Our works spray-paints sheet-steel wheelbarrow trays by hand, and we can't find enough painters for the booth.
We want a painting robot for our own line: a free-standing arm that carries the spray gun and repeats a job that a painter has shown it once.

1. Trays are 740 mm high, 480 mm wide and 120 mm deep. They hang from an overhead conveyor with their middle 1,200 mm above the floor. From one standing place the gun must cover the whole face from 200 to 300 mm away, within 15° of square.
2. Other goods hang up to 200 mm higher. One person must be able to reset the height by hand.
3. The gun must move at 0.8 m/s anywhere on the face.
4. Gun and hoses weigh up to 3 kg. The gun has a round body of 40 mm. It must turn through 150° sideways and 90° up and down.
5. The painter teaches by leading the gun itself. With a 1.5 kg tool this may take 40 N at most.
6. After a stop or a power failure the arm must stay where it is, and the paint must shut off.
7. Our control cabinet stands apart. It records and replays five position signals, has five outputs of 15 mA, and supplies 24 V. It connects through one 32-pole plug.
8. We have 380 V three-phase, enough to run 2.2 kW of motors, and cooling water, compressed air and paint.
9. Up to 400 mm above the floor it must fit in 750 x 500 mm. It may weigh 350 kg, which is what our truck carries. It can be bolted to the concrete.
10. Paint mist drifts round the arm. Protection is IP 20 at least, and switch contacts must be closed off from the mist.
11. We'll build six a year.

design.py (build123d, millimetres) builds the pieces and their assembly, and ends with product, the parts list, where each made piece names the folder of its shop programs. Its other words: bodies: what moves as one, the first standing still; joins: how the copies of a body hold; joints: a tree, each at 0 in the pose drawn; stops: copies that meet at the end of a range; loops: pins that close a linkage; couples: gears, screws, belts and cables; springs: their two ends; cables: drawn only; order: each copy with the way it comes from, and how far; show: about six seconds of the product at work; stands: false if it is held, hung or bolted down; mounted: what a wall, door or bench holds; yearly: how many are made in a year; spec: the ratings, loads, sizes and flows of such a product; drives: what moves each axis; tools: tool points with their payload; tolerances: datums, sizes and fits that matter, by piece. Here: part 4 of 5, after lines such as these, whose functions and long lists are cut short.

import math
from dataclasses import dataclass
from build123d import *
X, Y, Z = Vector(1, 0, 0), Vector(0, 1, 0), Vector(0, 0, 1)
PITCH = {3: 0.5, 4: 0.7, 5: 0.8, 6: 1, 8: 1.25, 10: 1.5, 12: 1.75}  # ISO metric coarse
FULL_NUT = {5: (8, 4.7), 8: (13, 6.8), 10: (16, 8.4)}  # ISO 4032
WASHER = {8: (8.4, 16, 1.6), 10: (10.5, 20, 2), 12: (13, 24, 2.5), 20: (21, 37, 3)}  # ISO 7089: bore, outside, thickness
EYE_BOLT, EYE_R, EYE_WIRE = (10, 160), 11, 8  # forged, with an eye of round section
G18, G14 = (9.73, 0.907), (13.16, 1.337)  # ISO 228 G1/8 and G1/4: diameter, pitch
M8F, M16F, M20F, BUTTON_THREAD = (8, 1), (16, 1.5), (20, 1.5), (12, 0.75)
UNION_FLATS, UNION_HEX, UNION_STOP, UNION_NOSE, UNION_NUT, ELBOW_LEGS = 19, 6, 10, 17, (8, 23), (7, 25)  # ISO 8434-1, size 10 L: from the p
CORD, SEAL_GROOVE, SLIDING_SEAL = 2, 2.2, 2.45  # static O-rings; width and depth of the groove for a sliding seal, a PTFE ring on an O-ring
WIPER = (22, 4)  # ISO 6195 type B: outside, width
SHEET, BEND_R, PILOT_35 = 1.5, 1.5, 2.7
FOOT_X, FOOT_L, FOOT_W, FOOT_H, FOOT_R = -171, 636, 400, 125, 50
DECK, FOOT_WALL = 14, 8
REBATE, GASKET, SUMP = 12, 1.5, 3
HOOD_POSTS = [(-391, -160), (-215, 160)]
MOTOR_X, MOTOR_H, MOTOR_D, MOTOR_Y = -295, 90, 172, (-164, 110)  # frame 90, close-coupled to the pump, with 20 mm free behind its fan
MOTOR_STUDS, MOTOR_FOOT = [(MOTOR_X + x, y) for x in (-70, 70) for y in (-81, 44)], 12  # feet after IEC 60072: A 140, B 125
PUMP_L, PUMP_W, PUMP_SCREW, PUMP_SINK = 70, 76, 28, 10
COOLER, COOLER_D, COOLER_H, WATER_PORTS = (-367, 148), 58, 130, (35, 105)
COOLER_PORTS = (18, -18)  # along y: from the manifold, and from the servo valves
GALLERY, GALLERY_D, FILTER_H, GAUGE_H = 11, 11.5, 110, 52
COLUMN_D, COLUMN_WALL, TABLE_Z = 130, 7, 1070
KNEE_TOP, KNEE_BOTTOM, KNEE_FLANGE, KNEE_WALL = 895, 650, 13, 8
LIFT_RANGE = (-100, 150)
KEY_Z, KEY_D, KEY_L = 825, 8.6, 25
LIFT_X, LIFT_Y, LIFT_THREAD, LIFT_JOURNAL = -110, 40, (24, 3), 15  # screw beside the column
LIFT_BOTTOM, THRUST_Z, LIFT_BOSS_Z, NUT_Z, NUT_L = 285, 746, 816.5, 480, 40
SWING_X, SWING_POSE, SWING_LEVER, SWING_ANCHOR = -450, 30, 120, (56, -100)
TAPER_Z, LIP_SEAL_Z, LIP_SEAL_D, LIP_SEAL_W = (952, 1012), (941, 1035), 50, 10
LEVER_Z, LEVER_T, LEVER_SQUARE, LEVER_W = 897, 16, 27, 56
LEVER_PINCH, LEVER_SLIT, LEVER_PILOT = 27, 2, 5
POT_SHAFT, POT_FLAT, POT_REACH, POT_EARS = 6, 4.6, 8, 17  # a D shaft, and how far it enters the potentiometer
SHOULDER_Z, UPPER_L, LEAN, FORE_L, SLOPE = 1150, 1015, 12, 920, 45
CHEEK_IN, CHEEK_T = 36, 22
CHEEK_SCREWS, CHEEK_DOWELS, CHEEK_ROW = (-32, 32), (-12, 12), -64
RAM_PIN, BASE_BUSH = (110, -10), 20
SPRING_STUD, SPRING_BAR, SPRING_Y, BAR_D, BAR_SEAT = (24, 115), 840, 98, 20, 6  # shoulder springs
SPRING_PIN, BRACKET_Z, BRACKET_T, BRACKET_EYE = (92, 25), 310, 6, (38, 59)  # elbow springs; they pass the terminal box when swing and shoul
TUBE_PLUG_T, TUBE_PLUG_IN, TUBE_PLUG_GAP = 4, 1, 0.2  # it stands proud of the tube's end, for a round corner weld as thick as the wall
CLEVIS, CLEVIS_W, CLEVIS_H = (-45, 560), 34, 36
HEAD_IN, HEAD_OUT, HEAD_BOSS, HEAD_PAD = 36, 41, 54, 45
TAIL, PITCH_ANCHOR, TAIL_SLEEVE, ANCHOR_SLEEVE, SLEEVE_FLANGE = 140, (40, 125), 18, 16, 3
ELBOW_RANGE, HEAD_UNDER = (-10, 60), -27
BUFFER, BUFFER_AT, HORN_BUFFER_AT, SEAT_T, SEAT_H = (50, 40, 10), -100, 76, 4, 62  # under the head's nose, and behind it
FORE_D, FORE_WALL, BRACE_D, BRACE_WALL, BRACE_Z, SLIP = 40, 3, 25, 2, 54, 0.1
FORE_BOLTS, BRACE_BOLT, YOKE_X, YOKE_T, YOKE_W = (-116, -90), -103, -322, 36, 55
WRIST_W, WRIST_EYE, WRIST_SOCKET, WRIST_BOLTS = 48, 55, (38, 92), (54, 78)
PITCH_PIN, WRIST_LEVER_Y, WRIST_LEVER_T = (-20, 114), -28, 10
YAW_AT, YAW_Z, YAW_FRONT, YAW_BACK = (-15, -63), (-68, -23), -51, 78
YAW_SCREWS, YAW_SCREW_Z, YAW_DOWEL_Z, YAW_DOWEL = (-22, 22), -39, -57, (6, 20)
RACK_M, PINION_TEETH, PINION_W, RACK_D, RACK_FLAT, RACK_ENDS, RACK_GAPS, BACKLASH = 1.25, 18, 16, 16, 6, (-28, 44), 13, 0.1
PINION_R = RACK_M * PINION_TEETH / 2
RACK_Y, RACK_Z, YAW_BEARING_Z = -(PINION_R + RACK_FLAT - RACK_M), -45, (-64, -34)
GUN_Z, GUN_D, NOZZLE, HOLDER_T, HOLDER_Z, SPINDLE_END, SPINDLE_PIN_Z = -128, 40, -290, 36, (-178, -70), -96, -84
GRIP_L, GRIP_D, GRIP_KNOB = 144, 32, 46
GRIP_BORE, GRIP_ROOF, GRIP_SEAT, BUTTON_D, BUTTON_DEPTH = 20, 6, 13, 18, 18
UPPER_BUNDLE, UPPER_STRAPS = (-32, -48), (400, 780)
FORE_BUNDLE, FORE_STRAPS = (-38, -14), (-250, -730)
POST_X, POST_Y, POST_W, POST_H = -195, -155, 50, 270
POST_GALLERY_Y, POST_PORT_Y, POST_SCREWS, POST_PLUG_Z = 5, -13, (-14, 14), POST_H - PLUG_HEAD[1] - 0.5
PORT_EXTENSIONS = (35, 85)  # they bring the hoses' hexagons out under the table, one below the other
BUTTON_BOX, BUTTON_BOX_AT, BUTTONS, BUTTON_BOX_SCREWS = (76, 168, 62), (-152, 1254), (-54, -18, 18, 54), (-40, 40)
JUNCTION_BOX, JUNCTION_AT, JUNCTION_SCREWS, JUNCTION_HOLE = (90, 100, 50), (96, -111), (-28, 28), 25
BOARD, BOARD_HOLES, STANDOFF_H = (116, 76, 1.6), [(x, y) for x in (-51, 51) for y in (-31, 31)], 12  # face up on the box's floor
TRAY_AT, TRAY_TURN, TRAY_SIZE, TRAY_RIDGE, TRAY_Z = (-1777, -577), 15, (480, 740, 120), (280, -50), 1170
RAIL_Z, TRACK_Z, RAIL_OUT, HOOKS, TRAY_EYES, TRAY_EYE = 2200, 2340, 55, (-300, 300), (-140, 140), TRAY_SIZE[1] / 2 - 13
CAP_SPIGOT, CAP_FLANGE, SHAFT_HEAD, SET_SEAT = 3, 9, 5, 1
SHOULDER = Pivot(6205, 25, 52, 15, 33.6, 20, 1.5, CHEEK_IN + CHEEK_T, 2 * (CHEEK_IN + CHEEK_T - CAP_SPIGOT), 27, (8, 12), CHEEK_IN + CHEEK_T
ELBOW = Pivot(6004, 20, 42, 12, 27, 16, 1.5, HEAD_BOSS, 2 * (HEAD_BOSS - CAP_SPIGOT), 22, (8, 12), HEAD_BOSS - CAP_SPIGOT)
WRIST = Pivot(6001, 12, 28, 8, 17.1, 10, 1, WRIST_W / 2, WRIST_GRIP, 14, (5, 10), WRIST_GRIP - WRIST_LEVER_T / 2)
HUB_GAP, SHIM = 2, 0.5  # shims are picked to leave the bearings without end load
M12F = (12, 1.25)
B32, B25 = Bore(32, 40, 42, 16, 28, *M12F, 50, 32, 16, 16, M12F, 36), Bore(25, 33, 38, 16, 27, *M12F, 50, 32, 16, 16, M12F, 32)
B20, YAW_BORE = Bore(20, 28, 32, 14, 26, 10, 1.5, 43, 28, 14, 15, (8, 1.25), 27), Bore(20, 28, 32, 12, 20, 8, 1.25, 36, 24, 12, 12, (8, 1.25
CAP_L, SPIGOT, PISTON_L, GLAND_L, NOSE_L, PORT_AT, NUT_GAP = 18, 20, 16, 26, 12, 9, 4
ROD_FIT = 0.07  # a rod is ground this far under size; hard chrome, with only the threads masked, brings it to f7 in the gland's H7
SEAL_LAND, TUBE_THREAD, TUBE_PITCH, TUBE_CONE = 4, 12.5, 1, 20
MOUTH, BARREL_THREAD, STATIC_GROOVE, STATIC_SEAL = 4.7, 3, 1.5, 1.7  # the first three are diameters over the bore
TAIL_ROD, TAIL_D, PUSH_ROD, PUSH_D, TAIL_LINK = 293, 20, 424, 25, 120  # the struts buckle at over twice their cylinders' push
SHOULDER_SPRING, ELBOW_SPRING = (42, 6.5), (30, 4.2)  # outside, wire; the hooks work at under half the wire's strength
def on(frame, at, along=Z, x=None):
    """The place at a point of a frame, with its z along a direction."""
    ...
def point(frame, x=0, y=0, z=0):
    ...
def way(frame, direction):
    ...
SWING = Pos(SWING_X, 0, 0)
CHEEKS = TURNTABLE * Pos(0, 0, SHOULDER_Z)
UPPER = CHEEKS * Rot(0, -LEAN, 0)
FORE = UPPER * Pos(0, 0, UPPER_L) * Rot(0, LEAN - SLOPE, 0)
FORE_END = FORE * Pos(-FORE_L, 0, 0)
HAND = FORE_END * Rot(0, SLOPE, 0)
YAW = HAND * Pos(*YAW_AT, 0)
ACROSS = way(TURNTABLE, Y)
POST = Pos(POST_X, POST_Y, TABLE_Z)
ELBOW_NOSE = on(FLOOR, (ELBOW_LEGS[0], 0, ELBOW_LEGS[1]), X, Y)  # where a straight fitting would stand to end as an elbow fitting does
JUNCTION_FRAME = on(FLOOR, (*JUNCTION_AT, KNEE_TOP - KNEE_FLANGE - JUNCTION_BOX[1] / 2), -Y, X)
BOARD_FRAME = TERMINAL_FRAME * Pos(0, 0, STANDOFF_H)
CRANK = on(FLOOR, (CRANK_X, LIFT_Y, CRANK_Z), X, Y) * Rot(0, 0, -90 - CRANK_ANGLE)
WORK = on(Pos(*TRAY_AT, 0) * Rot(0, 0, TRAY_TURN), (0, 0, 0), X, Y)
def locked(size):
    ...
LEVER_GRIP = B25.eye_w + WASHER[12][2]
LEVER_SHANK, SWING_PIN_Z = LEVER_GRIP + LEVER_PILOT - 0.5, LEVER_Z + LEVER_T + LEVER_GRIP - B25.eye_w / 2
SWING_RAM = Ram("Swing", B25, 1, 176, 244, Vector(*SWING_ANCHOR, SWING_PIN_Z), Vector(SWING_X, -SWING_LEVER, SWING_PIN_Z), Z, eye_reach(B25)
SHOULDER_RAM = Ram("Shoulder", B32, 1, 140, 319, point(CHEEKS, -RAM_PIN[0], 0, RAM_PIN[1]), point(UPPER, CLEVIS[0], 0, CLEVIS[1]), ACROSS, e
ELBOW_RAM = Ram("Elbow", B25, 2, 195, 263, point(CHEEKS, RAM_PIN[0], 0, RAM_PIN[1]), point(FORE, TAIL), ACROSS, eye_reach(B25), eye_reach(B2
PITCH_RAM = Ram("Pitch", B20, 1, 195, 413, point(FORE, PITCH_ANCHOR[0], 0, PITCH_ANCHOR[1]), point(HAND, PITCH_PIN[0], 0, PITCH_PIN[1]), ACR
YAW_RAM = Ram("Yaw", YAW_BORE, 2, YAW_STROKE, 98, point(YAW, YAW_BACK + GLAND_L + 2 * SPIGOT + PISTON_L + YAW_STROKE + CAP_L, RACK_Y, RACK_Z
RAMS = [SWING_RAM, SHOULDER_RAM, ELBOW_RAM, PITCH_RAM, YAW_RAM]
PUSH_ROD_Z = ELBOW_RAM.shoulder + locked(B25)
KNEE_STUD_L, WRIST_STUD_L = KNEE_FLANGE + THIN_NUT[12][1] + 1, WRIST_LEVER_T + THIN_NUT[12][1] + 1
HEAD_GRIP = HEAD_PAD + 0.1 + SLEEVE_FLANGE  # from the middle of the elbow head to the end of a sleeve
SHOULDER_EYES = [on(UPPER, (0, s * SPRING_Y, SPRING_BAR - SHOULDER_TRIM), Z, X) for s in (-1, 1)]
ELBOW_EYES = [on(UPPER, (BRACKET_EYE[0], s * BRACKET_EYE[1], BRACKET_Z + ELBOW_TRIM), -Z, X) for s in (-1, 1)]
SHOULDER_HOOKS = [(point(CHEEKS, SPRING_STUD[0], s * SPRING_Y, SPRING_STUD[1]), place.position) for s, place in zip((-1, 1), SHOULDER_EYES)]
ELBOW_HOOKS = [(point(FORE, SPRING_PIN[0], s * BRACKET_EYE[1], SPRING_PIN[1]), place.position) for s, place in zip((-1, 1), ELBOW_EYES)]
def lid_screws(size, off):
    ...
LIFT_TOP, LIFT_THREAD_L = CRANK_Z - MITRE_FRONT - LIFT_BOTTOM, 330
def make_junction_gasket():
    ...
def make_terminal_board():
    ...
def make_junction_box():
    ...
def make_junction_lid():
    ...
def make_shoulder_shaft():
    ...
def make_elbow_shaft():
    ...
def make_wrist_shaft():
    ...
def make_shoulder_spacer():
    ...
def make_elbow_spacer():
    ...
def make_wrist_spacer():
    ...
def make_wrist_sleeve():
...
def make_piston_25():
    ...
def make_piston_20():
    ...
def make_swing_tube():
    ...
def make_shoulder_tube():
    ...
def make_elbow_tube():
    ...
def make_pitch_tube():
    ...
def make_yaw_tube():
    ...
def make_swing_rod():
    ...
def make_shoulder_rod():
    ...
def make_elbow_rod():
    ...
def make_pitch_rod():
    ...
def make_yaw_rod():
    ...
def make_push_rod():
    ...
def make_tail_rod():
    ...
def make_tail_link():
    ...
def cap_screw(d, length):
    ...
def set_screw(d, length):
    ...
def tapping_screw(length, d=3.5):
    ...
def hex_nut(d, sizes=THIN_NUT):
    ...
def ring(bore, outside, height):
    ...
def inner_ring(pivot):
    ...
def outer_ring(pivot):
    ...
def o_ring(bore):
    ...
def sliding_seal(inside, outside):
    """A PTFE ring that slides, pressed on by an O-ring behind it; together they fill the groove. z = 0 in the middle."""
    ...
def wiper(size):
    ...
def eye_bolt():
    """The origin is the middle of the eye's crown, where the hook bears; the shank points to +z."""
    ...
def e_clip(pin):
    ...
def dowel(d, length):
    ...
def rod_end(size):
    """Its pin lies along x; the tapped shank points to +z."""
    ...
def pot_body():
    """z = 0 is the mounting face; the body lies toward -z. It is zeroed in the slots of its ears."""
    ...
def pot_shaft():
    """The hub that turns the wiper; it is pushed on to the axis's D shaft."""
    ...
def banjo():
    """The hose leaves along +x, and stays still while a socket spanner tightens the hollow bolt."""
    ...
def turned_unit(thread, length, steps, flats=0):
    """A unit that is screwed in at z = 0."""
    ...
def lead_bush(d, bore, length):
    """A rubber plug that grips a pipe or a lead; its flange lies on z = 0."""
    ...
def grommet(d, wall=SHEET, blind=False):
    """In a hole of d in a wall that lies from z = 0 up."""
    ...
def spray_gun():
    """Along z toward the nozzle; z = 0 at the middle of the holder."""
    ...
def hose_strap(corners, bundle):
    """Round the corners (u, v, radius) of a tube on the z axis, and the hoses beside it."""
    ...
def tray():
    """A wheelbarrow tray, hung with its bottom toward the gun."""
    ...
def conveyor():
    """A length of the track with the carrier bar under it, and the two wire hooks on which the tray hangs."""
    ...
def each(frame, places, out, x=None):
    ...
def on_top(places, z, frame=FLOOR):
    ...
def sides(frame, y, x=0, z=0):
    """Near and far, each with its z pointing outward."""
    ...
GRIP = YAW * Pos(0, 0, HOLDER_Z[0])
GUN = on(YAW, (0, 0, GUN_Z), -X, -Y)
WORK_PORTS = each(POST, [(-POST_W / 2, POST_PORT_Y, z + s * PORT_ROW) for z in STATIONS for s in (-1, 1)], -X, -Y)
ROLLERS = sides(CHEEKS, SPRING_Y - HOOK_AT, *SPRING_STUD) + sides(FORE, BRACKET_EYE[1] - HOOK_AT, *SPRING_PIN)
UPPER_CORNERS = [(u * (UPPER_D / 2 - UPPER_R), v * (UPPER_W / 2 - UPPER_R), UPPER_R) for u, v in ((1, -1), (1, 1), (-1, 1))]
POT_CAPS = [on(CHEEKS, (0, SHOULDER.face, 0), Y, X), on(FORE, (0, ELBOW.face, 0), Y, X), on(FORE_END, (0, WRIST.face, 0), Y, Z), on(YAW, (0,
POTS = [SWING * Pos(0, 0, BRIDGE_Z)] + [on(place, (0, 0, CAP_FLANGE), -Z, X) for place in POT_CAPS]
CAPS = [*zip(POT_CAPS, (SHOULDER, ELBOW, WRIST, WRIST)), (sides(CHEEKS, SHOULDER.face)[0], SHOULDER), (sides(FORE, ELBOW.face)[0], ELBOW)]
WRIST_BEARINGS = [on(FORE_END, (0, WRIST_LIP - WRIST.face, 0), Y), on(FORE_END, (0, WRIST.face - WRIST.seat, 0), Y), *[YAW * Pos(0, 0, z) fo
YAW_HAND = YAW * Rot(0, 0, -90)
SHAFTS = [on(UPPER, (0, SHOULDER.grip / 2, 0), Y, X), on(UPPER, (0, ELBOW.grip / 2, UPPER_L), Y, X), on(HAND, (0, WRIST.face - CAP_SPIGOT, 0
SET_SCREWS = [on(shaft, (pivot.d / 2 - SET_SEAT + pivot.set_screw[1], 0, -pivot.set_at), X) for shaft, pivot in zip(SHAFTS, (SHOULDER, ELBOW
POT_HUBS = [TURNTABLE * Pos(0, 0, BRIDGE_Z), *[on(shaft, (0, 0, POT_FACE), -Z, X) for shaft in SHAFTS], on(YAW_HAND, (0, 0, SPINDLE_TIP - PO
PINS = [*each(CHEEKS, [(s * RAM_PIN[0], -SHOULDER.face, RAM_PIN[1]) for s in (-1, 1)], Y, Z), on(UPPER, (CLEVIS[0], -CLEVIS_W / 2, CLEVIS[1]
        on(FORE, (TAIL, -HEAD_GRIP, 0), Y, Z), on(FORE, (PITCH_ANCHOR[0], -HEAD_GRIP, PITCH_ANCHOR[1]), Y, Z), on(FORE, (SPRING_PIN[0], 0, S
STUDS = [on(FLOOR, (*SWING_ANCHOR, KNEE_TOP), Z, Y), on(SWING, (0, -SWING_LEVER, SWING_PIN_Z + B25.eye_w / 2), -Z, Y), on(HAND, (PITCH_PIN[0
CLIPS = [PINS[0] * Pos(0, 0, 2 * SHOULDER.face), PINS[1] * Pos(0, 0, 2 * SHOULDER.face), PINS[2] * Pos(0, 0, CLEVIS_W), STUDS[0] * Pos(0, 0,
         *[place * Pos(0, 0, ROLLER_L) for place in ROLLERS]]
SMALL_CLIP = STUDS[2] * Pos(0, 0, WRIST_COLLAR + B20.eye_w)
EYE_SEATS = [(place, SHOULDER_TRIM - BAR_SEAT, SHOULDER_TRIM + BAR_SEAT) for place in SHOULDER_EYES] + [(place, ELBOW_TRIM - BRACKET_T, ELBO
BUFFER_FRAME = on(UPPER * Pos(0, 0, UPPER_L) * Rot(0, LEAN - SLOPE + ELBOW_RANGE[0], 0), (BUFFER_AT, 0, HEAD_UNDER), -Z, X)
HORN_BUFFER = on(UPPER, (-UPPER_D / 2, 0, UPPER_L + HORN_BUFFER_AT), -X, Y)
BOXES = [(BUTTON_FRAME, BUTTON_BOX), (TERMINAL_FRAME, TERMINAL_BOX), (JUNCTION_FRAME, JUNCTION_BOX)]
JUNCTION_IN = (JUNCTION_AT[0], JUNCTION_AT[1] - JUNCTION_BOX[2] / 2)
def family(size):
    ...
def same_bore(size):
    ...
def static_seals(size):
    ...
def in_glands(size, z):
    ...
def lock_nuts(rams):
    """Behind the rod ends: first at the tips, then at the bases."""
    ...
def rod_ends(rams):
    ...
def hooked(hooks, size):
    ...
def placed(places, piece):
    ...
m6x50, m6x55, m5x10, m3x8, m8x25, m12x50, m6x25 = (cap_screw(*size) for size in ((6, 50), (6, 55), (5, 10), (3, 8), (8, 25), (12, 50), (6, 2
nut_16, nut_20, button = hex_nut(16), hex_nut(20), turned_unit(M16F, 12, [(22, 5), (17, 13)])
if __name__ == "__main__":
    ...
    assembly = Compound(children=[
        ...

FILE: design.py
        *placed(each(POST, [(POST_W / 2 + SHEET, POST_PORT_Y, BUTTON_BOX_AT[1] - TABLE_Z + z) for z in BUTTON_BOX_SCREWS], X) + on_top([(x, POST_PORT_Y) for x in POST_SCREWS], POST_H + SHEET, POST), m5x10),  # Box screw
        *placed(on_top(BOARD_HOLES, -STANDOFF_H, BOARD_FRAME), ring(3, 4.2, STANDOFF_H)),  # Standoff
        BOARD_FRAME * make_terminal_board(),  # Terminal board-1
        *placed(on_top(BOARD_HOLES, BOARD[2], BOARD_FRAME), m3x8),  # Board screw
        JUNCTION_FRAME * make_junction_box(),  # Junction box-1
        Pos(*JUNCTION_IN, KNEE_TOP - KNEE_FLANGE - SHEET) * grommet(JUNCTION_HOLE, KNEE_FLANGE + SHEET),  # Junction grommet-1
        JUNCTION_FRAME * make_junction_lid(),  # Junction lid-1
        JUNCTION_FRAME * Pos(0, 0, JUNCTION_BOX[2] - GASKET) * make_junction_gasket(),  # Junction gasket-1
        *placed(on_top([(JUNCTION_AT[0] + x, JUNCTION_AT[1] - JUNCTION_BOX[2] / 2) for x in JUNCTION_SCREWS], KNEE_TOP), tapping_screw(22)),  # Junction screw
        *placed([on(frame, at, out) for frame, size in BOXES for at, out in lid_screws(size, SHEET)], tapping_screw(9.5)),  # Lid screw

        CHEEKS * make_cheek(),  # Cheek-1
        CHEEKS * make_far_cheek(),  # Far cheek-1
        *placed([p for x in CHEEK_DOWELS for p in sides(CHEEKS, CHEEK_IN - 14, x, CHEEK_ROW)], dowel(8, 30)),  # Cheek dowel
        *placed([p for x in CHEEK_SCREWS for p in sides(CHEEKS, SHOULDER.face - 10, x, CHEEK_ROW)], cap_screw(10, 30)),  # Cheek screw
        *placed(sides(CHEEKS, SHOULDER.face, *SPRING_STUD), make_spring_stud()),  # Spring stud
        *placed(sides(CHEEKS, SHOULDER.face - SHOULDER.seat), outer_ring(SHOULDER)),  # Shoulder outer ring
        *placed(sides(CHEEKS, SHOULDER.face - SHOULDER.seat), inner_ring(SHOULDER)),  # Shoulder inner ring
        *placed(sides(CHEEKS, CHEEK_IN - HUB_GAP), ring(SHOULDER.d, 35, SHIM)),  # Shoulder shim
        *placed(sides(CHEEKS, CHEEK_IN - HUB_GAP + SHIM), make_shoulder_spacer()),  # Shoulder spacer
        SHAFTS[0] * make_shoulder_shaft(),  # Shoulder shaft-1
        *placed(SET_SCREWS[:2], set_screw(*SHOULDER.set_screw)),  # Hub screw
        sides(CHEEKS, SHOULDER.grip / 2)[0] * nut_20,  # Shoulder nut-1
        CAPS[4][0] * make_shoulder_cap(),  # Shoulder cap-1
        POT_CAPS[0] * make_shoulder_pot_cap(),  # Shoulder pot cap-1
        UPPER * make_upper_tube(),  # Upper tube-1
        on(UPPER, (0, 0, 0), Y, X) * make_lower_hub(),  # Lower hub-1
        on(UPPER, (0, 0, UPPER_L), Y, X) * make_upper_hub(),  # Upper hub-1
        on(UPPER, (0, 0, SPRING_BAR), Y, Z) * make_spring_bar(),  # Spring bar-1
        UPPER * Pos(0, 0, BRACKET_Z) * make_spring_bracket(),  # Spring bracket-1
        *placed(SHOULDER_EYES + ELBOW_EYES, eye_bolt()),  # Eye bolt
        *placed([place * Pos(0, 0, far) for place, _, far in EYE_SEATS], hex_nut(10, FULL_NUT)),  # Trim nut
        *placed([on(place, (0, 0, near), -Z) for place, near, _ in EYE_SEATS], hex_nut(10)),  # Trim lock nut
        UPPER * Pos(0, 0, CLEVIS[1]) * make_clevis(),  # Clevis-1
        *placed([BUFFER_FRAME, HORN_BUFFER], make_elbow_buffer()),  # Elbow buffer
        UPPER * Pos(0, 0, UPPER_CUT[1] - TUBE_PLUG_IN) * make_tube_plug(),  # Tube plug-1
        BUFFER_FRAME * Pos(0, 0, BUFFER[2]) * make_buffer_seat(),  # Buffer seat-1
        *placed(hooked(SHOULDER_HOOKS, SHOULDER_SPRING), make_shoulder_spring()),  # Shoulder spring
        *placed([UPPER * Pos(0, 0, z) for z in UPPER_STRAPS], hose_strap(UPPER_CORNERS, UPPER_BUNDLE)),  # Upper strap

        FORE * make_elbow_head(),  # Elbow head-1
        *placed(sides(FORE, ELBOW.face - ELBOW.seat), outer_ring(ELBOW)),  # Elbow outer ring
        *placed(sides(FORE, ELBOW.face - ELBOW.seat), inner_ring(ELBOW)),  # Elbow inner ring
        *placed(sides(FORE, HEAD_IN - HUB_GAP), ring(ELBOW.d, 28, SHIM)),  # Elbow shim
        *placed(sides(FORE, HEAD_IN - HUB_GAP + SHIM), make_elbow_spacer()),  # Elbow spacer
        SHAFTS[1] * make_elbow_shaft(),  # Elbow shaft-1
        sides(FORE, ELBOW.grip / 2)[0] * nut_16,  # Elbow nut-1
        CAPS[5][0] * make_elbow_cap(),  # Elbow cap-1
        POT_CAPS[1] * make_elbow_pot_cap(),  # Elbow pot cap-1
        FORE * make_forearm_tube(),  # Forearm tube-1
        FORE * Pos(0, 0, BRACE_Z) * make_forearm_brace(),  # Forearm brace-1
        FORE * Pos(YOKE_X, 0, 0) * make_forearm_yoke(),  # Forearm yoke-1
        FORE_END * make_wrist_eye(),  # Wrist eye-1
        *placed(each(FORE, [(x, -YOKE_W / 2, z) for x, z in (*[(x, 0) for x in FORE_BOLTS], (BRACE_BOLT, BRACE_Z), (YOKE_X, 0), (YOKE_X, BRACE_Z))], -Y)
                + on_top([(x, 0) for x in WRIST_BOLTS], WRIST_EYE / 2, FORE_END), m6x55),  # Tube screw
        *placed(each(FORE, [(x, 0, 0) for x in FORE_STRAPS], X, Y), hose_strap([(0, 0, FORE_D / 2)], FORE_BUNDLE)),  # Forearm strap

        *placed(WRIST_BEARINGS, outer_ring(WRIST)),  # Wrist outer ring
        *placed(WRIST_BEARINGS, inner_ring(WRIST)),  # Wrist inner ring
        WRIST_BEARINGS[0] * Pos(0, 0, WRIST.width) * make_wrist_spacer(),  # Wrist spacer-1
        WRIST_BEARINGS[0] * Pos(0, 0, WRIST.width) * make_wrist_sleeve(),  # Wrist sleeve-1
        on(HAND, (0, WRIST_LEVER_Y, 0), Y) * make_wrist_washer(),  # Wrist washer-1
        SHAFTS[2] * make_wrist_shaft(),  # Wrist shaft-1
        SET_SCREWS[2] * set_screw(*WRIST.set_screw),  # Lever screw-1
        on(HAND, (0, WRIST_LEVER_Y - WRIST_LEVER_T, 0), -Y) * hex_nut(10),  # Wrist nut-1
        *placed(POT_CAPS[2:], make_wrist_pot_cap()),  # Wrist pot cap
        HAND * make_wrist_lever(),  # Wrist lever-1
        STUDS[2] * make_wrist_stud(),  # Wrist stud-1
        on(STUDS[2], (0, 0, -WRIST_LEVER_T), -Z) * hex_nut(12),  # Wrist stud nut-1
        YAW * make_yaw_housing(),  # Yaw housing-1
        *placed(each(HAND, [(YAW_AT[0] + x, WRIST_LEVER_Y - 6, YAW_SCREW_Z) for x in YAW_SCREWS], Y), cap_screw(6, 16)),  # Yaw screw
        *placed(each(HAND, [(YAW_AT[0] + x, WRIST_LEVER_Y - 0.5, YAW_DOWEL_Z) for x in YAW_SCREWS], -Y), dowel(*YAW_DOWEL)),  # Yaw dowel
        on(YAW, (0, RACK_Y, RACK_Z), X, Y) * make_rack(),  # Rack-1
        on(YAW, (YAW_FRONT, RACK_Y, RACK_Z), -X) * turned_unit((RACK_D + 0.09, 0), 4, [(19, 2)]),  # Rack plug-1
        YAW_HAND * make_yaw_spindle(),  # Yaw spindle-1
        YAW * make_gun_holder(),  # Gun holder-1
        GUN * spray_gun(),  # Spray gun-1
        on(YAW, (0, -GUN_D / 2 - 10, GUN_Z), -Y) * set_screw(6, 10),  # Set screw-1
        GRIP * make_grip(),  # Grip-1
        on(GRIP, (0, 0, -GRIP_L), -Z) * lead_bush(GRIP_BORE, 3.8, 8),  # Grip bush-1

        *placed([s for place, pivot in CAPS for s in on_top(pivot.cap_screws, CAP_FLANGE, place)], cap_screw(4, 16)),  # Cap screw
        *placed(POTS, pot_body()),  # Potentiometer
        *placed(POT_HUBS, pot_shaft()),  # Potentiometer shaft
        *placed([s for place in POTS for s in each(place, [(x, 0, -3) for x in (-POT_EARS, POT_EARS)], -Z)], m3x8),  # Pot screw

        *placed([ram.at(0) for ram in family(B32)], make_cap_32()),  # Cap 32
        *placed([ram.at(0) for ram in family(B25)], make_cap_25()),  # Cap 25
        PITCH_RAM.at(0) * make_cap_20(),  # Cap 20-1
        YAW_RAM.at(0) * make_yaw_cap(),  # Yaw cap-1
        SWING_RAM.at(CAP_L) * make_swing_tube(),  # Swing tube-1
        SHOULDER_RAM.at(CAP_L) * make_shoulder_tube(),  # Shoulder tube-1
        ELBOW_RAM.at(CAP_L) * make_elbow_tube(),  # Elbow tube-1
        PITCH_RAM.at(CAP_L) * make_pitch_tube(),  # Pitch tube-1
        YAW_RAM.at(CAP_L) * make_yaw_tube(),  # Yaw tube-1
        *placed([ram.at(ram.gland) for ram in family(B32)], make_gland_32()),  # Gland 32
        *placed([ram.at(ram.gland) for ram in family(B25)], make_gland_25()),  # Gland 25
        PITCH_RAM.at(PITCH_RAM.gland) * make_gland_20(),  # Gland 20-1
        YAW_RAM.at(YAW_RAM.gland) * make_yaw_gland(),  # Yaw gland-1
        *placed([ram.at(ram.piston) for ram in family(B32)], make_piston_32()),  # Piston 32
        *placed([ram.at(ram.piston) for ram in family(B25)], make_piston_25()),  # Piston 25
        *placed([ram.at(ram.piston) for ram in same_bore(B20)], make_piston_20()),  # Piston 20
        SWING_RAM.at(SWING_RAM.piston + PISTON_L) * make_swing_rod(),  # Swing rod-1
        SHOULDER_RAM.at(SHOULDER_RAM.piston + PISTON_L) * make_shoulder_rod(),  # Shoulder rod-1
        ELBOW_RAM.at(ELBOW_RAM.piston + PISTON_L) * make_elbow_rod(),  # Elbow rod-1
        PITCH_RAM.at(PITCH_RAM.piston + PISTON_L) * make_pitch_rod(),  # Pitch rod-1
        YAW_RAM.at(YAW_RAM.piston + PISTON_L) * make_yaw_rod(),  # Yaw rod-1
        *placed(static_seals(B32), o_ring(B32.bore + STATIC_GROOVE)),  # Static seal 32
        *placed(static_seals(B25), o_ring(B25.bore + STATIC_GROOVE)),  # Static seal 25
        *placed(static_seals(B20), o_ring(B20.bore + STATIC_GROOVE)),  # Static seal 20
        *placed([ram.at(ram.piston + PISTON_L / 2) for ram in family(B32)], sliding_seal(B32.bore - 2 * SLIDING_SEAL, B32.bore)),  # Piston seal 32
        *placed([ram.at(ram.piston + PISTON_L / 2) for ram in family(B25)], sliding_seal(B25.bore - 2 * SLIDING_SEAL, B25.bore)),  # Piston seal 25
        *placed([ram.at(ram.piston + PISTON_L / 2) for ram in same_bore(B20)], sliding_seal(B20.bore - 2 * SLIDING_SEAL, B20.bore)),  # Piston seal 20
        *placed(in_glands(B32, ROD_SEAL), sliding_seal(B32.rod - ROD_FIT, B32.rod + 2 * SLIDING_SEAL)),  # Rod seal 32
        *placed(in_glands(B25, ROD_SEAL), sliding_seal(B25.rod - ROD_FIT, B25.rod + 2 * SLIDING_SEAL)),  # Rod seal 25
        *placed(in_glands(B20, ROD_SEAL), sliding_seal(B20.rod - ROD_FIT, B20.rod + 2 * SLIDING_SEAL)),  # Rod seal 20
        *placed(in_glands(YAW_BORE, ROD_SEAL), sliding_seal(YAW_BORE.rod - ROD_FIT, YAW_BORE.rod + 2 * SLIDING_SEAL)),  # Yaw rod seal
        *placed(in_glands(B32, WIPER_AT), wiper(B32)),  # Wiper 32
        *placed(in_glands(B25, WIPER_AT), wiper(B25)),  # Wiper 25
        *placed(in_glands(B20, WIPER_AT), wiper(B20)),  # Wiper 20
        *placed([ram.port(k) for ram in RAMS for k in (0, 1)] + WORK_PORTS, banjo()),  # Banjo
        *placed(lock_nuts(RAMS[:3]), hex_nut(12)),  # Rod nut
        *placed(lock_nuts([PITCH_RAM]), hex_nut(10)),  # Pitch rod nut
        *placed(rod_ends(RAMS[:3]), rod_end(B25)),  # Rod end
        *placed(rod_ends([PITCH_RAM]), rod_end(B20)),  # Small rod end
        ELBOW_RAM.at(PUSH_ROD_Z) * make_push_rod(),  # Push rod-1
        ELBOW_RAM.at(PUSH_ROD_Z + PUSH_ROD) * make_tail_link(),  # Tail link-1
        *placed(hooked(ELBOW_HOOKS, ELBOW_SPRING), make_elbow_spring()),  # Elbow spring
        PITCH_RAM.at(0, turned=True) * make_tail_rod(),  # Tail rod-1
        *placed(PINS[:2], make_base_pin()),  # Base pin
        PINS[2] * make_clevis_pin(),  # Clevis pin-1
        PINS[3] * make_tail_pin(),  # Tail pin-1
        PINS[4] * make_anchor_pin(),  # Anchor pin-1
        PINS[5] * make_spring_pin(),  # Spring pin-1
        *placed(ROLLERS, make_spring_roller()),  # Spring roller
        PINS[3] * Pos(0, 0, 2 * HEAD_GRIP) * ring(*WASHER[10]),  # Tail washer-1
        PINS[3] * Pos(0, 0, 2 * HEAD_GRIP + WASHER[10][2]) * hex_nut(10, FULL_NUT),  # Tail nut-1
        PINS[4] * Pos(0, 0, 2 * HEAD_GRIP) * ring(*WASHER[8]),  # Anchor washer-1
        PINS[4] * Pos(0, 0, 2 * HEAD_GRIP + WASHER[8][2]) * hex_nut(8, FULL_NUT),  # Anchor nut-1
        *placed([p for s in (-1, 1) for p in sides(CHEEKS, CHEEK_IN, s * RAM_PIN[0], RAM_PIN[1])], make_base_spacer()),  # Base spacer
        *placed(sides(FORE, B25.eye_w / 2, TAIL), make_tail_spacer()),  # Tail spacer
        *placed(sides(FORE, B20.eye_w / 2, *PITCH_ANCHOR), make_anchor_spacer()),  # Anchor spacer
        *placed([place * Pos(0, 0, 0.32) for place in CLIPS], e_clip(12)),  # Clip
        SMALL_CLIP * Pos(0, 0, 0.32) * e_clip(B20.pin),  # Small clip-1

        WORK * Pos(0, TRAY_Z, 0) * tray(),  # Tray-1
        WORK * Pos(0, 0, RAIL_OUT) * conveyor(),  # Conveyor-1
    ])


# ================================================================ pieces
IRON, S235, S355, DC01, FREE, C45, CRMO = "cast iron", "mild steel S235", "structural steel S355", "steel DC01", "free-cutting steel 11SMnPb30", "steel C45", "alloy steel 42CrMo4"
ALU, BRONZE = "aluminium 6061-T6", "phosphor bronze"
GREY, DARK, PALE, BLACK, ZINC = "#9a9fab paint", "#6d727f paint", "#cdd0d8 paint", "blackened steel", "zinc steel"

SLATE, CHROME, ANODISED, BLACK_ALU, RUBBER = "#484d58 paint", "chrome", "aluminium", "#2b2e35 paint", "black rubber"


def thread(size, start, end, male=False, at=(0, 0), axis=Z):
    d, pitch = size if isinstance(size, tuple) else (size, PITCH[size])
    return {"male": male, "d": d, "pitch": pitch, "from": [*at, start], "to": [*at, end]}


def made(material, finish, *threads, **more):
    return {"material": material, "finish": finish, **({"threads": list(threads)} if threads else {}), **more}


def bought(name, finish=None, grams=None, *threads, **more):
    return {"bought": name, **({"finish": finish} if finish else {}), **({"grams": grams} if grams else {}), **({"threads": list(threads)} if threads else {}), **more}


def female(d, pitch, start, end):
    return {"male": False, "d": d, "pitch": pitch, "from": list(start), "to": list(end)}


def barrel_thread(size):
    return size.bore + BARREL_THREAD, TUBE_PITCH


def cylinder_pieces():
    pieces = {}
    for size in (B32, B25, B20):
        n, barrel = size.bore, barrel_thread(size)
        pieces[f"Cap {n}"] = made(FREE, BLACK, thread(barrel, CAP_L + SEAL_LAND - 0.5, CAP_L + TUBE_THREAD - 0.5, True), thread(M12F, -cap_stub(size), -2.5, True))
        pieces[f"Gland {n}"] = made(BRONZE, "#7d7a74 paint", thread(barrel, 0.5 - TUBE_THREAD, 0.5 - SEAL_LAND, True))
        pieces[f"Piston {n}"] = made(BRONZE, "bronze", thread(size.piston, 0, PISTON_L))
        pieces[f"Static seal {n}"] = bought(f"ORING {n + STATIC_GROOVE:g}x{CORD}", material="rubber NBR")
        pieces[f"Piston seal {n}"] = bought(f"PTFE-faced piston seal {n}x{n - 2 * SLIDING_SEAL:g}x{SEAL_GROOVE}, with NBR O-ring", RUBBER, material="rubber NBR")
        pieces[f"Rod seal {n}"] = bought(f"PTFE-faced rod seal {size.rod}x{size.rod + 2 * SLIDING_SEAL:g}x{SEAL_GROOVE}, with NBR O-ring", RUBBER, material="rubber NBR")
        pieces[f"Wiper {n}"] = bought(f"metal-cased rod wiper {size.rod}x{WIPER[0]}x3/{WIPER[1]}", RUBBER, 3, material="rubber NBR")
    pieces["Yaw cap"] = made(FREE, BLACK, pieces["Cap 20"]["threads"][0])
    pieces["Yaw gland"] = made(BRONZE, "#7d7a74 paint", pieces["Gland 20"]["threads"][0], thread(M20F, GLAND_L + 3, GLAND_L + NOSE_L, True))
    pieces["Yaw rod seal"] = bought(f"PTFE-faced rod seal {YAW_BORE.rod}x{YAW_BORE.rod + 2 * SLIDING_SEAL:g}x{SEAL_GROOVE}, with NBR O-ring", RUBBER, material="rubber NBR")
    for ram in RAMS:
        barrel = barrel_thread(ram.size)
        pieces[f"{ram.name} tube"] = made(S355, BLACK, thread(barrel, SEAL_LAND, TUBE_THREAD), thread(barrel, ram.tube - TUBE_THREAD, ram.tube - SEAL_LAND))
        pieces[f"{ram.name} rod"] = made(C45, CHROME, thread(ram.size.piston, 1 - PISTON_L, -2.5, True), thread(eye_thread(ram.size), ram.rod + 2.5, ram.rod + rod_tip(ram), True))
    return pieces


def stud_seat(y):
    """The tapped hole for the spring stud in the cheek on the side of y."""
    return female(10, PITCH[10], *[(SPRING_STUD[0], y * face, SPRING_STUD[1]) for face in (SHOULDER.face, CHEEK_IN)])


def bearing_pieces(name, pivot):
    return {f"{name} {ring_} ring": bought(f"BEARING {pivot.number}") for ring_ in ("outer", "inner")}


def unit(name, finish, grams, size=M20F, length=12, *threads):
    return bought(name, finish, grams, thread(size, 0, -length, True), *threads)


POT = "sealed conductive-plastic potentiometer 5 kohm, with a floating push-on hub for a 6 mm D shaft"
PIECES = {
    "Foot": made(IRON, GREY, *[thread(8, FOOT_H, FOOT_H - DECK, at=at) for at in HOOD_POSTS + MOTOR_STUDS]), "Pressure pipe": made(S235, ZINC), "Return pipe": made(S235, ZINC),
    "Sump gasket": made("rubber NBR", RUBBER), "Sump plate": made(S235, GREY), "Tank baffle": made(S235, GREY), "Pump hood": made(DC01, "#b4b8c2 paint"),
    "Hood door": made(DC01, "#b4b8c2 paint"), "Hood post": made(FREE, ZINC, thread(8, -12, -2.5, True)), "Pump manifold": made(ALU, ANODISED),
    "Column socket": made(IRON, GREY), "Column": made(S355, CHROME), "Column cap": made(ALU, ANODISED),
    "Knee": made(IRON, DARK, thread(12, KNEE_TOP, KNEE_TOP - KNEE_FLANGE, at=SWING_ANCHOR)),
    "Nut stand": made(S355, SLATE), "Lift nut": made(BRONZE, "bronze", thread(LIFT_THREAD, -NUT_L, 0)), "Lift screw": made(C45, BLACK, thread(LIFT_THREAD, 0, LIFT_THREAD_L, True)),
    "Bush": made(BRONZE, "bronze"), "Shaft hanger": made(S235, BLACK), "Crank shaft": made(C45, BLACK), "Crank hub": made(S235, SLATE), "Crank": made(S355, SLATE),
    "Bed": made(IRON, "#aeb2bc paint"), "Table": made(IRON, "#aeb2bc paint", inside=SLATE), "Swing housing": made(S355, "#bfc2cb paint"), "Turntable": made(C45, GREY),
    "Seal sleeve": made(C45, BLACK), "Swing spacer": made(C45, BLACK), "Swing lever": made(S355, BLACK, thread(10, 0, LEVER_T - LEVER_PILOT, at=(0, -SWING_LEVER))), "Pot bridge": made(DC01, ZINC),
    "Knee stud": made(CRMO, BLACK, thread(12, -KNEE_STUD_L, -3, True)), "Lever stud": made(CRMO, BLACK, thread(10, LEVER_SHANK + 2.5, LEVER_GRIP + LEVER_T, True)), "Wrist stud": made(CRMO, BLACK, thread(12, -WRIST_STUD_L, -3, True)),
    "Valve post": made(ALU, ANODISED), "Button box": made(DC01, "#dfe1e6 paint"), "Button lid": made(DC01, GREY), "Terminal box": made(DC01, "#b4b8c2 paint"), "Terminal lid": made(DC01, "#b4b8c2 paint"),
    "Terminal board": made("FR4", "green"), "Junction box": made(DC01, GREY), "Junction lid": made(DC01, "#aeb2bc paint"),
    "Button gasket": made("rubber NBR", RUBBER), "Terminal gasket": made("rubber NBR", RUBBER), "Junction gasket": made("rubber NBR", RUBBER),
    "Cheek": made(S355, GREY, stud_seat(-1)), "Far cheek": made(S355, GREY, stud_seat(1)), "Spring stud": made(CRMO, BLACK, thread(10, -18, -3, True)),
    "Shoulder spacer": made(FREE, BLACK), "Shoulder shaft": made(CRMO, BLACK), "Shoulder cap": made(ALU, ANODISED), "Shoulder pot cap": made(ALU, ANODISED),
    "Upper tube": made(S355, GREY), "Lower hub": made(S355, GREY), "Upper hub": made(S355, GREY), "Spring bar": made(S355, GREY), "Clevis": made(S355, GREY),
    "Spring bracket": made(S355, GREY), "Buffer seat": made(S355, GREY), "Tube plug": made(S355, GREY), "Spring pin": made(CRMO, BLACK), "Spring roller": made(BRONZE, "bronze"),
    "Elbow buffer": made("rubber NBR", RUBBER), "Shoulder spring": made("spring steel", BLACK), "Elbow spring": made("spring steel", BLACK),
    "Elbow head": made("aluminium A356", PALE), "Elbow spacer": made(FREE, BLACK), "Elbow shaft": made(CRMO, BLACK), "Elbow cap": made(ALU, ANODISED), "Elbow pot cap": made(ALU, ANODISED),
    "Forearm tube": made(ALU, GREY), "Forearm brace": made(ALU, SLATE), "Forearm yoke": made(ALU, SLATE), "Wrist eye": made(ALU, SLATE),
    "Wrist spacer": made(FREE, BLACK), "Wrist sleeve": made(FREE, BLACK), "Wrist washer": made(FREE, BLACK), "Wrist shaft": made(CRMO, BLACK), "Wrist pot cap": made(ALU, SLATE),
    "Wrist lever": made("aluminium 7075-T6", BLACK_ALU, female(12, PITCH[12], (PITCH_PIN[0], WRIST_LEVER_Y, PITCH_PIN[1]), (PITCH_PIN[0], WRIST_LEVER_Y - WRIST_LEVER_T, PITCH_PIN[1]))),
    "Yaw housing": made(ALU, BLACK_ALU, female(*M20F, (YAW_BACK, RACK_Y, RACK_Z), (YAW_BACK - NOSE_L - 3, RACK_Y, RACK_Z))),
    "Rack": made(CRMO, BLACK, thread(8, RACK_ENDS[1], RACK_ENDS[1] - YAW_BORE.stub - 1)), "Yaw spindle": made(CRMO, BLACK),
    "Gun holder": made(ALU, SLATE), "Grip": made(ALU, SLATE),
    **cylinder_pieces(),
    "Push rod": made(C45, BLACK, thread(M12F, 0, B25.stub + 2), thread(M12F, PUSH_ROD + 2.5, PUSH_ROD + B25.stub, True)),
    "Tail link": made(C45, ZINC, thread(M12F, 0, B25.stub + 2), thread(M12F, TAIL_LINK + 2.5, TAIL_LINK + B25.stub, True)),
    "Tail rod": made(C45, BLACK, thread(M12F, 0, B25.stub + 2), thread(B20.pin, TAIL_ROD + 2.5, TAIL_ROD + B20.stub + locked(B20), True)),
    "Base pin": made(CRMO, BLACK), "Clevis pin": made(CRMO, BLACK), "Tail pin": made(CRMO, BLACK), "Anchor pin": made(CRMO, BLACK),
    "Base spacer": made(C45, BLACK), "Tail spacer": made(C45, BLACK), "Anchor spacer": made(C45, BLACK),

    "Pump motor": bought("increased-safety close-coupled pump motor, frame 90, 380 V 3-phase 2.2 kW 2850 rpm, with terminal box and gland, and a hollow shaft for the pump's own", DARK, 24000,
                         *[female(8, 1.25, (s * PUMP_SCREW, MOTOR_Y[1], MOTOR_H + s * PUMP_SCREW), (s * PUMP_SCREW, MOTOR_Y[1] - 18, MOTOR_H + s * PUMP_SCREW)) for s in (-1, 1)]),
    "Gear pump": bought("gear pump 5.5 cm3, 15 L/min at 7 MPa", ANODISED, 1400, thread(M20F, -PUMP_W / 2, 14 - PUMP_W / 2, at=(0, PUMP_L / 2)), thread(G14, PUMP_W / 2, PUMP_W / 2 - 12, at=(0, PUMP_L / 2))),
    "Suction pipe": bought("suction pipe M20x1.5 with strainer", ZINC, 180, thread(M20F, 12, 0, True)),
    "Oil cooler": unit("return-line oil cooler, water-cooled, 2.5 kW, with two inlets, swivel stud G1/4 and dip pipe", "copper", 1300, G14, 10, *[thread(G14, COOLER_H, COOLER_H - 12, at=(0, y)) for y in COOLER_PORTS]),
    "Hood fan": bought("encapsulated brushless filter fan 120 x 37 with grille, 24 V 7 W, 160 m3/h", "black plastic", 350, material="PBT-GF30"),
    "Filter mat": bought("paint-stop air filter mat 116 x 116 x 10", "white felt", 5, material="felt"),
    "Oil thermostat": unit("sealed tank thermostat M20x1.5, opens at 65 C, reset by hand, 24 V 3 A", "black plastic", 120),
    "Inlet shell": bought("increased-safety terminal housing for the inlet, IP66, M20x1.5, with cable gland", "black plastic", 40, thread(M20F, 0, 10), material="PA6-GF30 V0"),
    "Hood plug": bought("blind grommet 16 mm", "#b4b8c2 rubber", material="rubber NBR"),
    **{f"{name} port extension": unit(f"port extension G1/4, {length} long", ZINC, round(1.6 * length), G14, 9, thread(G14, length, length - 12)) for name, length in zip(("Short", "Long"), PORT_EXTENSIONS)},
    "Suction bush": bought("rubber pipe bush 25 x 20", RUBBER, material="rubber NBR"), "Grip bush": bought("rubber strain relief bush 20 x 4", RUBBER, material="rubber NBR"),
    "Filler cap": unit("oil filler with breather and dipstick M20x1.5", "black plastic", 40),
    "Relief valve": unit("cartridge relief valve 7 MPa", ZINC, 150), "Unloading valve": unit("cartridge solenoid valve 2/2, normally open, encapsulated coil 24 V 18 W", "black plastic", 300),
    "Accumulator": unit("diaphragm accumulator 0.16 L", SLATE, 900), "Pressure gauge": unit("pressure gauge 40 mm, 0 to 16 MPa", ZINC, 90),
    "Pressure filter": unit("in-line pressure filter 5 micron", ANODISED, 700, M20F, 12, thread(G14, FILTER_H, FILTER_H - 12)),
    "Port plug": unit("flanged port plug G1/4 with captive NBR seal, ISO 1179-2, hexagon socket", ZINC, 18, G14, 10),
    "Supply fitting": unit("straight stud fitting ISO 8434-1, 10 L to G1/4, with captive NBR seal", ZINC, 28, G14, 9, thread(M16F, UNION_HEX, UNION_NOSE, True)),
    "Angle fitting": unit("adjustable elbow fitting ISO 8434-1, 10 L to G1/4, with lock nut and NBR seal", ZINC, 65, G14, 9,
                          {**female(*M16F, *[point(ELBOW_NOSE, z=z) for z in (UNION_HEX, UNION_NOSE)]), "male": True}),
    "Union nut": bought("union nut with cutting ring ISO 8434-1, 10 L", ZINC, 20, thread(M16F, UNION_NUT[0], UNION_NOSE)),
    "Hose end": bought("crimped hose fitting DN8 with sealing cone and swivel nut, 10 L", ZINC, 45, thread(M16F, UNION_NUT[0], UNION_NOSE)),
    "Banjo": unit("banjo hose fitting G1/8, DN6, with hollow bolt and two bonded seals", ZINC, 22, G18, 6),
    "Power socket": unit("increased-safety inlet 3P+E 380 V 16 A, M20x1.5", "black plastic", 90, M20F, 14), "Control socket": unit("circular socket 32-pole 24 V 3 A, keyed, M20x1.5", ANODISED, 50, M20F, 14),
    "Push button": unit("sealed push button 16 mm, normally open, 24 V 3 A", "black plastic", 12, M16F),
    "Trigger button": unit("sealed push button 12 mm with guard collar, normally open", "black plastic", 6, BUTTON_THREAD, 8),
    "Enabling button": unit("sealed hold-to-run button 12 mm with guard collar, two normally open contacts", "black plastic", 6, BUTTON_THREAD, 8),
    "Stop button": unit("latching mushroom stop button 16 mm, two normally closed contacts, 24 V 3 A", "#6e1c1c plastic", 16, M16F),
    "Teach switch": unit("latching push switch 16 mm, changeover, 24 V 3 A", "black plastic", 12, M16F),
    "Large grommet": bought("membrane grommet 30 mm", RUBBER, material="rubber NBR"), "Small grommet": bought("membrane grommet 16 mm", RUBBER, material="rubber NBR"),
    "Trunk grommet": bought("membrane grommet 26 mm for a wall of 5 mm", RUBBER, material="rubber NBR"), "Junction grommet": bought("membrane grommet 25 mm for a wall of 15 mm", RUBBER, material="rubber NBR"),
    "Key screw": bought("set screw with dog point ISO 4028 M12x25, with locking patch", BLACK, 16, thread(12, 0, 6 - KEY_L, True)),
    "Thrust shaft washer": bought("thrust ball bearing 51102", "steel", 12), "Thrust housing washer": bought("thrust ball bearing 51102", "steel", 11),
    "Mitre gear": bought("mitre gear module 2.5, 20 teeth, bore 12, hub reamed 4 for a cross pin", "steel", 190, material=C45),
    "Swing bearing cup": bought("taper roller bearing 30208", "steel", 140), "Swing bearing cone": bought("taper roller bearing 30208", "steel", 290),
    "Lip seal": bought("radial shaft seal 50x80x10", RUBBER, 45, material="rubber NBR"),
    "Gun valve": bought("spray gun control valve 3/2, encapsulated coil 24 V 5 W, with paint and air couplings G1/4", GREY, 420),
    "Bypass valve": bought("sandwich bypass valve ISO 10372-01, encapsulated coil 24 V 5 W, shuts P and joins A and B to T, with port seals", ANODISED, 150), "Servo valve": bought("two-stage servo valve ISO 10372-01, 12 L/min, 200 ohm coil 15 mA, with port seals", BLACK_ALU, 200),
    "Lock valve": bought("sandwich lock valve ISO 10372-01, shuts A and B tight while P is under 2 MPa, with port seals", ANODISED, 110),
    "Port relief valve": bought("sandwich relief valve ISO 10372-01, A and B to T, each set from 1 to 10 MPa, with refill checks and port seals", ANODISED, 130),
    "Reducing valve": bought("sandwich pressure-reducing valve ISO 10372-01, in P, set from 1 to 7 MPa, with port seals", ANODISED, 120),
    "Potentiometer": bought(POT, "black plastic", 25), "Potentiometer shaft": bought(POT, "black plastic", 2, material="acetal (POM)"),
    "Eye bolt": bought("forged eye bolt M10x160, round eye of 14", ZINC, 105, thread(10, 30, EYE_R + EYE_BOLT[1], True)),
    "Hood eye": unit("lifting eye bolt DIN 580 M6", ZINC, 50, 6, 13), "Grease nipple": unit("grease nipple DIN 71412 A M8x1, taper thread", ZINC, 4, M8F, 5.5),
    "Gear plug": unit("hexagon head plug R1/4, taper thread", ZINC, 18, G14, 10),
    **bearing_pieces("Shoulder", SHOULDER), **bearing_pieces("Elbow", ELBOW), **bearing_pieces("Wrist", WRIST),
    "Rod end": bought("rod end ISO 12240-4 K, 12 mm, M12x1.25 female", ZINC, 115, thread(M12F, B25.eye, B25.eye - B25.stub - 4)),
    "Small rod end": bought("rod end ISO 12240-4 K, 10 mm, M10 female", ZINC, 76, thread(B20.pin, B20.eye, B20.eye - B20.stub - 4)),
    "Shoulder shim": bought("shim ring DIN 988 25x35x0.5", "steel", 2), "Elbow shim": bought("shim ring DIN 988 20x28x0.5", "steel", 1),
    "Rack plug": bought("vented plug 16 mm", "black plastic", 1, material="HDPE"),
    "Spray gun": bought("automatic air spray gun with extension, air-operated needle", SLATE, 750, material=ALU),
    "Upper strap": bought("rubber hose strap", RUBBER, material="rubber NBR"), "Forearm strap": bought("rubber hose strap, short", RUBBER, material="rubber NBR"),
    "Tray": bought("wheelbarrow tray, the work", "#30393f paint", 3500, prop=True, material=DC01), "Conveyor": bought("length of overhead conveyor with hooks, which carries the work", GREY, 3300, prop=True, material=S235),
    **{name: bought(spec) for spec, names in {
        "ISO4762 M3x8": ["Board screw", "Pot screw"], "ISO4762 M4x16": ["Cap screw"], "ISO4762 M4x80": ["Valve screw"], "ISO4762 M4x100": ["Long valve screw"],
        "ISO4762 M5x10": ["Box screw", "Earth screw"], "ISO4762 M5x12": ["Bridge screw"], "ISO4762 M5x30": ["Gun valve screw"],
        "ISO4762 M6x16": ["Sump screw", "Yaw screw"], "ISO4762 M6x25": ["Hanger screw"], "ISO4762 M6x50": ["Manifold screw"], "ISO4762 M6x55": ["Tube screw"],
        "ISO4762 M8x20": ["Post screw"], "ISO4762 M8x25": ["Table screw"], "ISO4762 M8x50": ["Pinch screw"], "ISO4762 M8x80": ["Bed screw"], "ISO4762 M8x75": ["Pump screw"],
        "ISO4762 M10x30": ["Housing screw", "Cheek screw"], "ISO4762 M12x50": ["Socket screw", "Clamp screw"], "ISO4026 M5x10": ["Lever screw"], "ISO4026 M6x10": ["Set screw"], "ISO4026 M8x12": ["Hub screw"],
        "ISO4026 M8x35": ["Motor stud"], "ISO7089 M8": ["Motor washer", "Anchor washer"], "ISO4032 M8": ["Motor nut", "Anchor nut"], "ISO4032 M5": ["Earth nut"], "ISO2338 4x28": ["Cross pin"], "ISO4035 M12": ["Knee stud nut", "Wrist stud nut"],
        "ISO7089 M10": ["Tail washer"], "ISO7089 M12": ["Lever washer"], "ISO4032 M10": ["Tail nut", "Trim nut"], "ISO2338 6x20": ["Yaw dowel"],
        "TAPPING 3.5x9.5": ["Lid screw", "Door screw", "Fan screw"], "TAPPING 3.5x22": ["Junction screw"], "STANDOFF M3x12": ["Standoff"], "ISO2338 8x30": ["Cheek dowel"], "ISO7089 M20": ["Swing washer"],
        "ISO4035 M20x1.5": ["Swing nut", "Shoulder nut", "Socket nut"], "ISO4035 M16x1.5": ["Elbow nut", "Button nut"], "ISO4035 M10x1": ["Wrist nut"],
        "ISO4035 M12x1.25": ["Rod nut"], "ISO4035 M10": ["Pitch rod nut", "Trim lock nut"], "DIN6799 9": ["Clip"], "DIN6799 8": ["Small clip"]}.items() for name in names},
}
for name, piece in PIECES.items():
    if "bought" not in piece:
        piece["folder"] = name.lower().replace(" ", "_")


# ================================================================ bodies and joints
def c(*names):
    """Copies by name: "Knee" is Knee-1, "Bush #1-3" are Bush-1 to Bush-3, "Cap screw #5" is Cap screw-5."""
    copies = []
    for name in names:
        piece, _, numbers = name.partition(" #")
        first, _, last = (numbers or "1").partition("-")
        copies += [f"{piece}-{k}" for k in range(int(first), int(last or first) + 1)]
    return copies


def part_of_ram(ram, part, pair=False):
    k = ram.copy
    if part in ("tube", "rod"):
        return c(f"{ram.name} {part}")
    if part == "Banjo":
        return c(f"Banjo #{2 * RAMS.index(ram) + 1}-{2 * RAMS.index(ram) + 2}")
    if ram is YAW_RAM and part in ("Cap", "Gland", "Rod seal", "Wiper"):
        return c(f"Yaw {part.lower()}") * (part != "Wiper")
    return c(f"{part} {ram.size.bore} #{2 * k - 1}-{2 * k}" if pair else f"{part} {ram.size.bore} #{k}")


def barrel_of(ram):
    return [copy for part in ("tube", "Cap", "Gland", "Rod seal", "Wiper", "Banjo") for copy in part_of_ram(ram, part)] + part_of_ram(ram, "Static seal", True)


def rod_of(ram):
    return [copy for part in ("rod", "Piston", "Piston seal") for copy in part_of_ram(ram, part)]


def pot(k):
    return [f"Potentiometer #{k}", f"Pot screw #{2 * k - 1}-{2 * k}"]


BODIES = {
    "base": c("Foot"),
    "knee": c("Knee", "Key screw", "Gear plug", "Grease nipple", "Clamp screw #2-3", "Thrust housing washer", "Bush #1-3", "Shaft hanger", "Hanger screw #1-2", "Bed", "Bed screw #1-4", "Swing housing", "Housing screw #1-6",
              "Swing bearing cup #1-2", "Lip seal #1-2", "Pot bridge", "Bridge screw #1-2", *pot(1), "Knee stud", "Knee stud nut", "Clip #4", "Gun valve", "Gun valve screw #1-2", "Table", "Table screw #1-4",
              "Valve post", "Post screw #1-2", "Port plug #3-4", "Short port extension", "Long port extension", "Supply fitting #5", "Angle fitting #3", "Hose end #3-4", "Banjo #11-20",
              "Port relief valve #1-5", "Bypass valve #1-5", "Lock valve #1-5", "Reducing valve", "Servo valve #1-5", "Valve screw #1-16", "Long valve screw #1-4",
              "Button box", "Button lid", "Stop button", "Teach switch", "Push button #1-2", "Button nut #1-4", "Terminal box", "Terminal lid", "Box screw #1-4", "Standoff #1-4", "Terminal board", "Board screw #1-4",
              "Junction box", "Junction lid", "Junction screw #1-2", "Lid screw #1-6", "Control socket", "Socket nut", "Large grommet #3-4", "Small grommet #1-2", "Trunk grommet",
              "Junction grommet", "Button gasket", "Terminal gasket", "Junction gasket"),
    "lift screw": c("Lift screw", "Thrust shaft washer", "Mitre gear #1", "Cross pin #1"),
    "crank": c("Crank shaft", "Crank hub", "Crank", "Mitre gear #2", "Cross pin #2-3"),
    "turntable": c("Turntable", "Swing bearing cone #1-2", "Swing spacer", "Seal sleeve", "Swing lever", "Pinch screw", "Swing washer", "Swing nut", "Lever stud", "Lever washer", "Potentiometer shaft #1", "Cheek", "Far cheek", "Cheek dowel #1-4",
                   "Cheek screw #1-4", "Spring stud #1-2", "Shoulder outer ring #1-2", "Shoulder cap", "Shoulder pot cap", "Cap screw #1-4", "Cap screw #17-20", *pot(2),
                   "Base pin #1-2", "Base spacer #1-4", "Clip #1-2", "Spring roller #1-2", "Clip #5-6", "Shoulder spring #1-2"),
    "upper link": c("Upper tube", "Lower hub", "Upper hub", "Spring bar", "Clevis", "Clevis pin", "Clip #3", "Upper strap #1-2", "Shoulder inner ring #1-2", "Shoulder shim #1-2", "Shoulder spacer #1-2", "Shoulder shaft",
                    "Shoulder nut", "Potentiometer shaft #2-3", "Elbow inner ring #1-2", "Elbow shim #1-2", "Elbow spacer #1-2", "Elbow shaft", "Elbow nut", "Elbow buffer #1-2", "Tube plug", "Buffer seat", "Hub screw #1-2",
                    "Spring bracket", "Eye bolt #1-4", "Trim nut #1-4", "Trim lock nut #1-4", "Elbow spring #1-2"),
    "forearm": c("Elbow head", "Elbow outer ring #1-2", "Elbow cap", "Elbow pot cap", "Cap screw #5-12", "Cap screw #21-24", *pot(3), *pot(4), "Forearm tube", "Forearm brace", "Forearm yoke", "Wrist eye",
                 "Tube screw #1-7", "Forearm strap #1-2", "Wrist outer ring #1-2", "Wrist sleeve", "Wrist pot cap #1", "Tail pin", "Tail spacer #1-2", "Tail washer", "Tail nut",
                 "Anchor pin", "Anchor spacer #1-2", "Anchor washer", "Anchor nut", "Spring pin", "Spring roller #3-4", "Clip #7-8"),
    "wrist": c("Wrist lever", "Wrist inner ring #1-2", "Wrist spacer", "Wrist washer", "Wrist shaft", "Wrist nut", "Potentiometer shaft #4", "Wrist stud", "Wrist stud nut", "Small clip", "Yaw housing", "Yaw screw #1-2",
               "Yaw dowel #1-2", "Lever screw", "Rack plug", "Wrist outer ring #3-4", "Wrist pot cap #2", "Cap screw #13-16", *pot(5)) + barrel_of(YAW_RAM),
    "gun": c("Yaw spindle", "Wrist inner ring #3-4", "Potentiometer shaft #5", "Gun holder", "Cross pin #4-5", "Set screw", "Spray gun", "Grip", "Grip bush", "Trigger button", "Enabling button"),
    "swing barrel": barrel_of(SWING_RAM) + c("Rod nut #4", "Rod end #1"), "swing rod": rod_of(SWING_RAM) + c("Rod nut #1", "Rod end #2"),
    "shoulder barrel": barrel_of(SHOULDER_RAM) + c("Rod nut #5", "Rod end #3"), "shoulder rod": rod_of(SHOULDER_RAM) + c("Rod nut #2", "Rod end #4"),
    "elbow barrel": barrel_of(ELBOW_RAM) + c("Rod nut #6", "Rod end #5"), "elbow rod": rod_of(ELBOW_RAM) + c("Rod nut #3", "Push rod", "Tail link", "Rod end #6"),
    "pitch barrel": barrel_of(PITCH_RAM) + c("Tail rod", "Pitch rod nut #2", "Small rod end #1"), "pitch rod": rod_of(PITCH_RAM) + c("Pitch rod nut", "Small rod end #2"),
    "yaw rod": rod_of(YAW_RAM) + c("Rack"),
}


def joint(name, kind, parent, child, at, axis, span=None, **more):
    return {"name": name, "type": kind, "on": parent, "moves": child, "at": list(at), "axis": list(axis), **({"range": list(span)} if span else {}), **more}


RAM_LINKS = [(SWING_RAM, "knee", "turntable"), (SHOULDER_RAM, "turntable", "upper link"), (ELBOW_RAM, "turntable", "forearm"), (PITCH_RAM, "forearm", "wrist")]
JOINTS = [
    joint("height", "slide", "base", "knee", (0, 0, KEY_Z), Z, LIFT_RANGE),
    joint("crank", "hinge", "knee", "crank", CRANK.position, X, [-360 * end / LIFT_THREAD[1] for end in LIFT_RANGE[::-1]], holds_by=c("Lift screw", "Lift nut")),
    joint("lift screw", "hinge", "knee", "lift screw", (LIFT_X, LIFT_Y, THRUST_Z), Z),
    joint("swing", "hinge", "knee", "turntable", (SWING_X, 0, TAPER_Z[1]), Z, (-45, 45)),
    joint("shoulder", "hinge", "turntable", "upper link", CHEEKS.position, ACROSS, (-30, 45)),
    joint("elbow", "hinge", "upper link", "forearm", FORE.position, ACROSS, ELBOW_RANGE),  # its cylinder stands on the turntable, so it opens less as the shoulder leans back: to 26 at 45
    joint("pitch", "hinge", "forearm", "wrist", HAND.position, ACROSS, (-90, 20)),
    joint("yaw", "hinge", "wrist", "gun", point(YAW, 0, 0, RACK_Z), Z, (-90, 90)),
    joint("yaw stroke", "slide", "wrist", "yaw rod", YAW_RAM.base, YAW_RAM.axis, YAW_RAM.travel),
]
for ram, parent, _ in RAM_LINKS:
    name = ram.name.lower()
    JOINTS += [joint(f"{name} cylinder", "hinge", parent, f"{name} barrel", ram.base, ram.pin), joint(f"{name} stroke", "slide", f"{name} barrel", f"{name} rod", ram.at(ram.piston).position, ram.axis, ram.travel)]

OIL, PORT_RELIEF = 7, 8  # MPa. A cylinder that another axis overpowers gives way through its port reliefs.
PITCH_OIL, PITCH_RELIEFS = 2.8, (1.6, 3.2)  # reduced; cap end and rod end, so that the wrist gives way at about 500 N on its rod, either way


def drive(ram, lever, speed, pressures=(OIL, OIL)):
    """Rated on the rod side of the piston, peak on its full face. lever: mm from the axis; speed: the axis's degrees a second; pressures: at cap end and rod end."""
    full, annulus = (math.pi / 4 * (ram.size.bore ** 2 - d ** 2) * pressure for d, pressure in zip((0, ram.size.rod), pressures))
    return {"joint": f"{ram.name.lower()} stroke", "by": part_of_ram(ram, "tube") + part_of_ram(ram, "Piston"), "rated": int(annulus), "peak": int(full), "speed": round(math.radians(speed) * lever)}


def pose(seconds, swing=0, shoulder=0, elbow=0, pitch=0, yaw=0):
    """The five strokes that bring the axes to these angles."""
    upper = UPPER * Rot(0, shoulder, 0)
    tips = [point(SWING * Rot(0, 0, swing), 0, -SWING_LEVER, SWING_PIN_Z), point(upper, CLEVIS[0], 0, CLEVIS[1]),
            point(upper * Pos(0, 0, UPPER_L) * Rot(0, LEAN - SLOPE + elbow, 0), TAIL), point(HAND * Rot(0, pitch, 0), PITCH_PIN[0], 0, PITCH_PIN[1])]
    strokes = [(tip - ram.base).length - (ram.tip - ram.base).length for ram, tip in zip(RAMS, tips)] + [-math.radians(yaw) * PINION_R]
    return {"move": {f"{ram.name.lower()} stroke": round(stroke, 1) for ram, stroke in zip(RAMS, strokes)}, "seconds": seconds}


# ================================================================ hoses and leads
def stop(body, frame, x, y, z):
    return body, point(frame, x, y, z), None


def leaves(body, place, reach=0, along=Z, sign=1):
    """A fixed point and direction: reach along an axis of a place."""
    return body, point(place, *(along * reach)), way(place, along) * sign


def enters(body, place, reach=0, along=Z):
    return leaves(body, place, reach, along, -1)


def cable(d, finish, *stops):
    """Where a stop gives no direction, the cable runs through it from the one before toward the one after."""
    through = []
    for k, (body, at, direction) in enumerate(stops):
        if direction is None:
            direction = sum(((b[1] - a[1]).normalized() for a, b in zip(stops[max(k - 1, 0):k + 1], stops[max(k - 1, 0) + 1:k + 2])), Vector())
        through.append([body, [round(v, 2) for v in at], [round(v, 3) for v in direction.normalized()]])
    return {"d": d, "finish": finish, "through": through}


def strand(k):
    """A line's place in the bundle: seven hoses round four leads."""
    r, a = (12.5, 2 * math.pi * k / 7) if k < 7 else (3.2, math.pi * k / 2)
    return r * math.cos(a), r * math.sin(a)
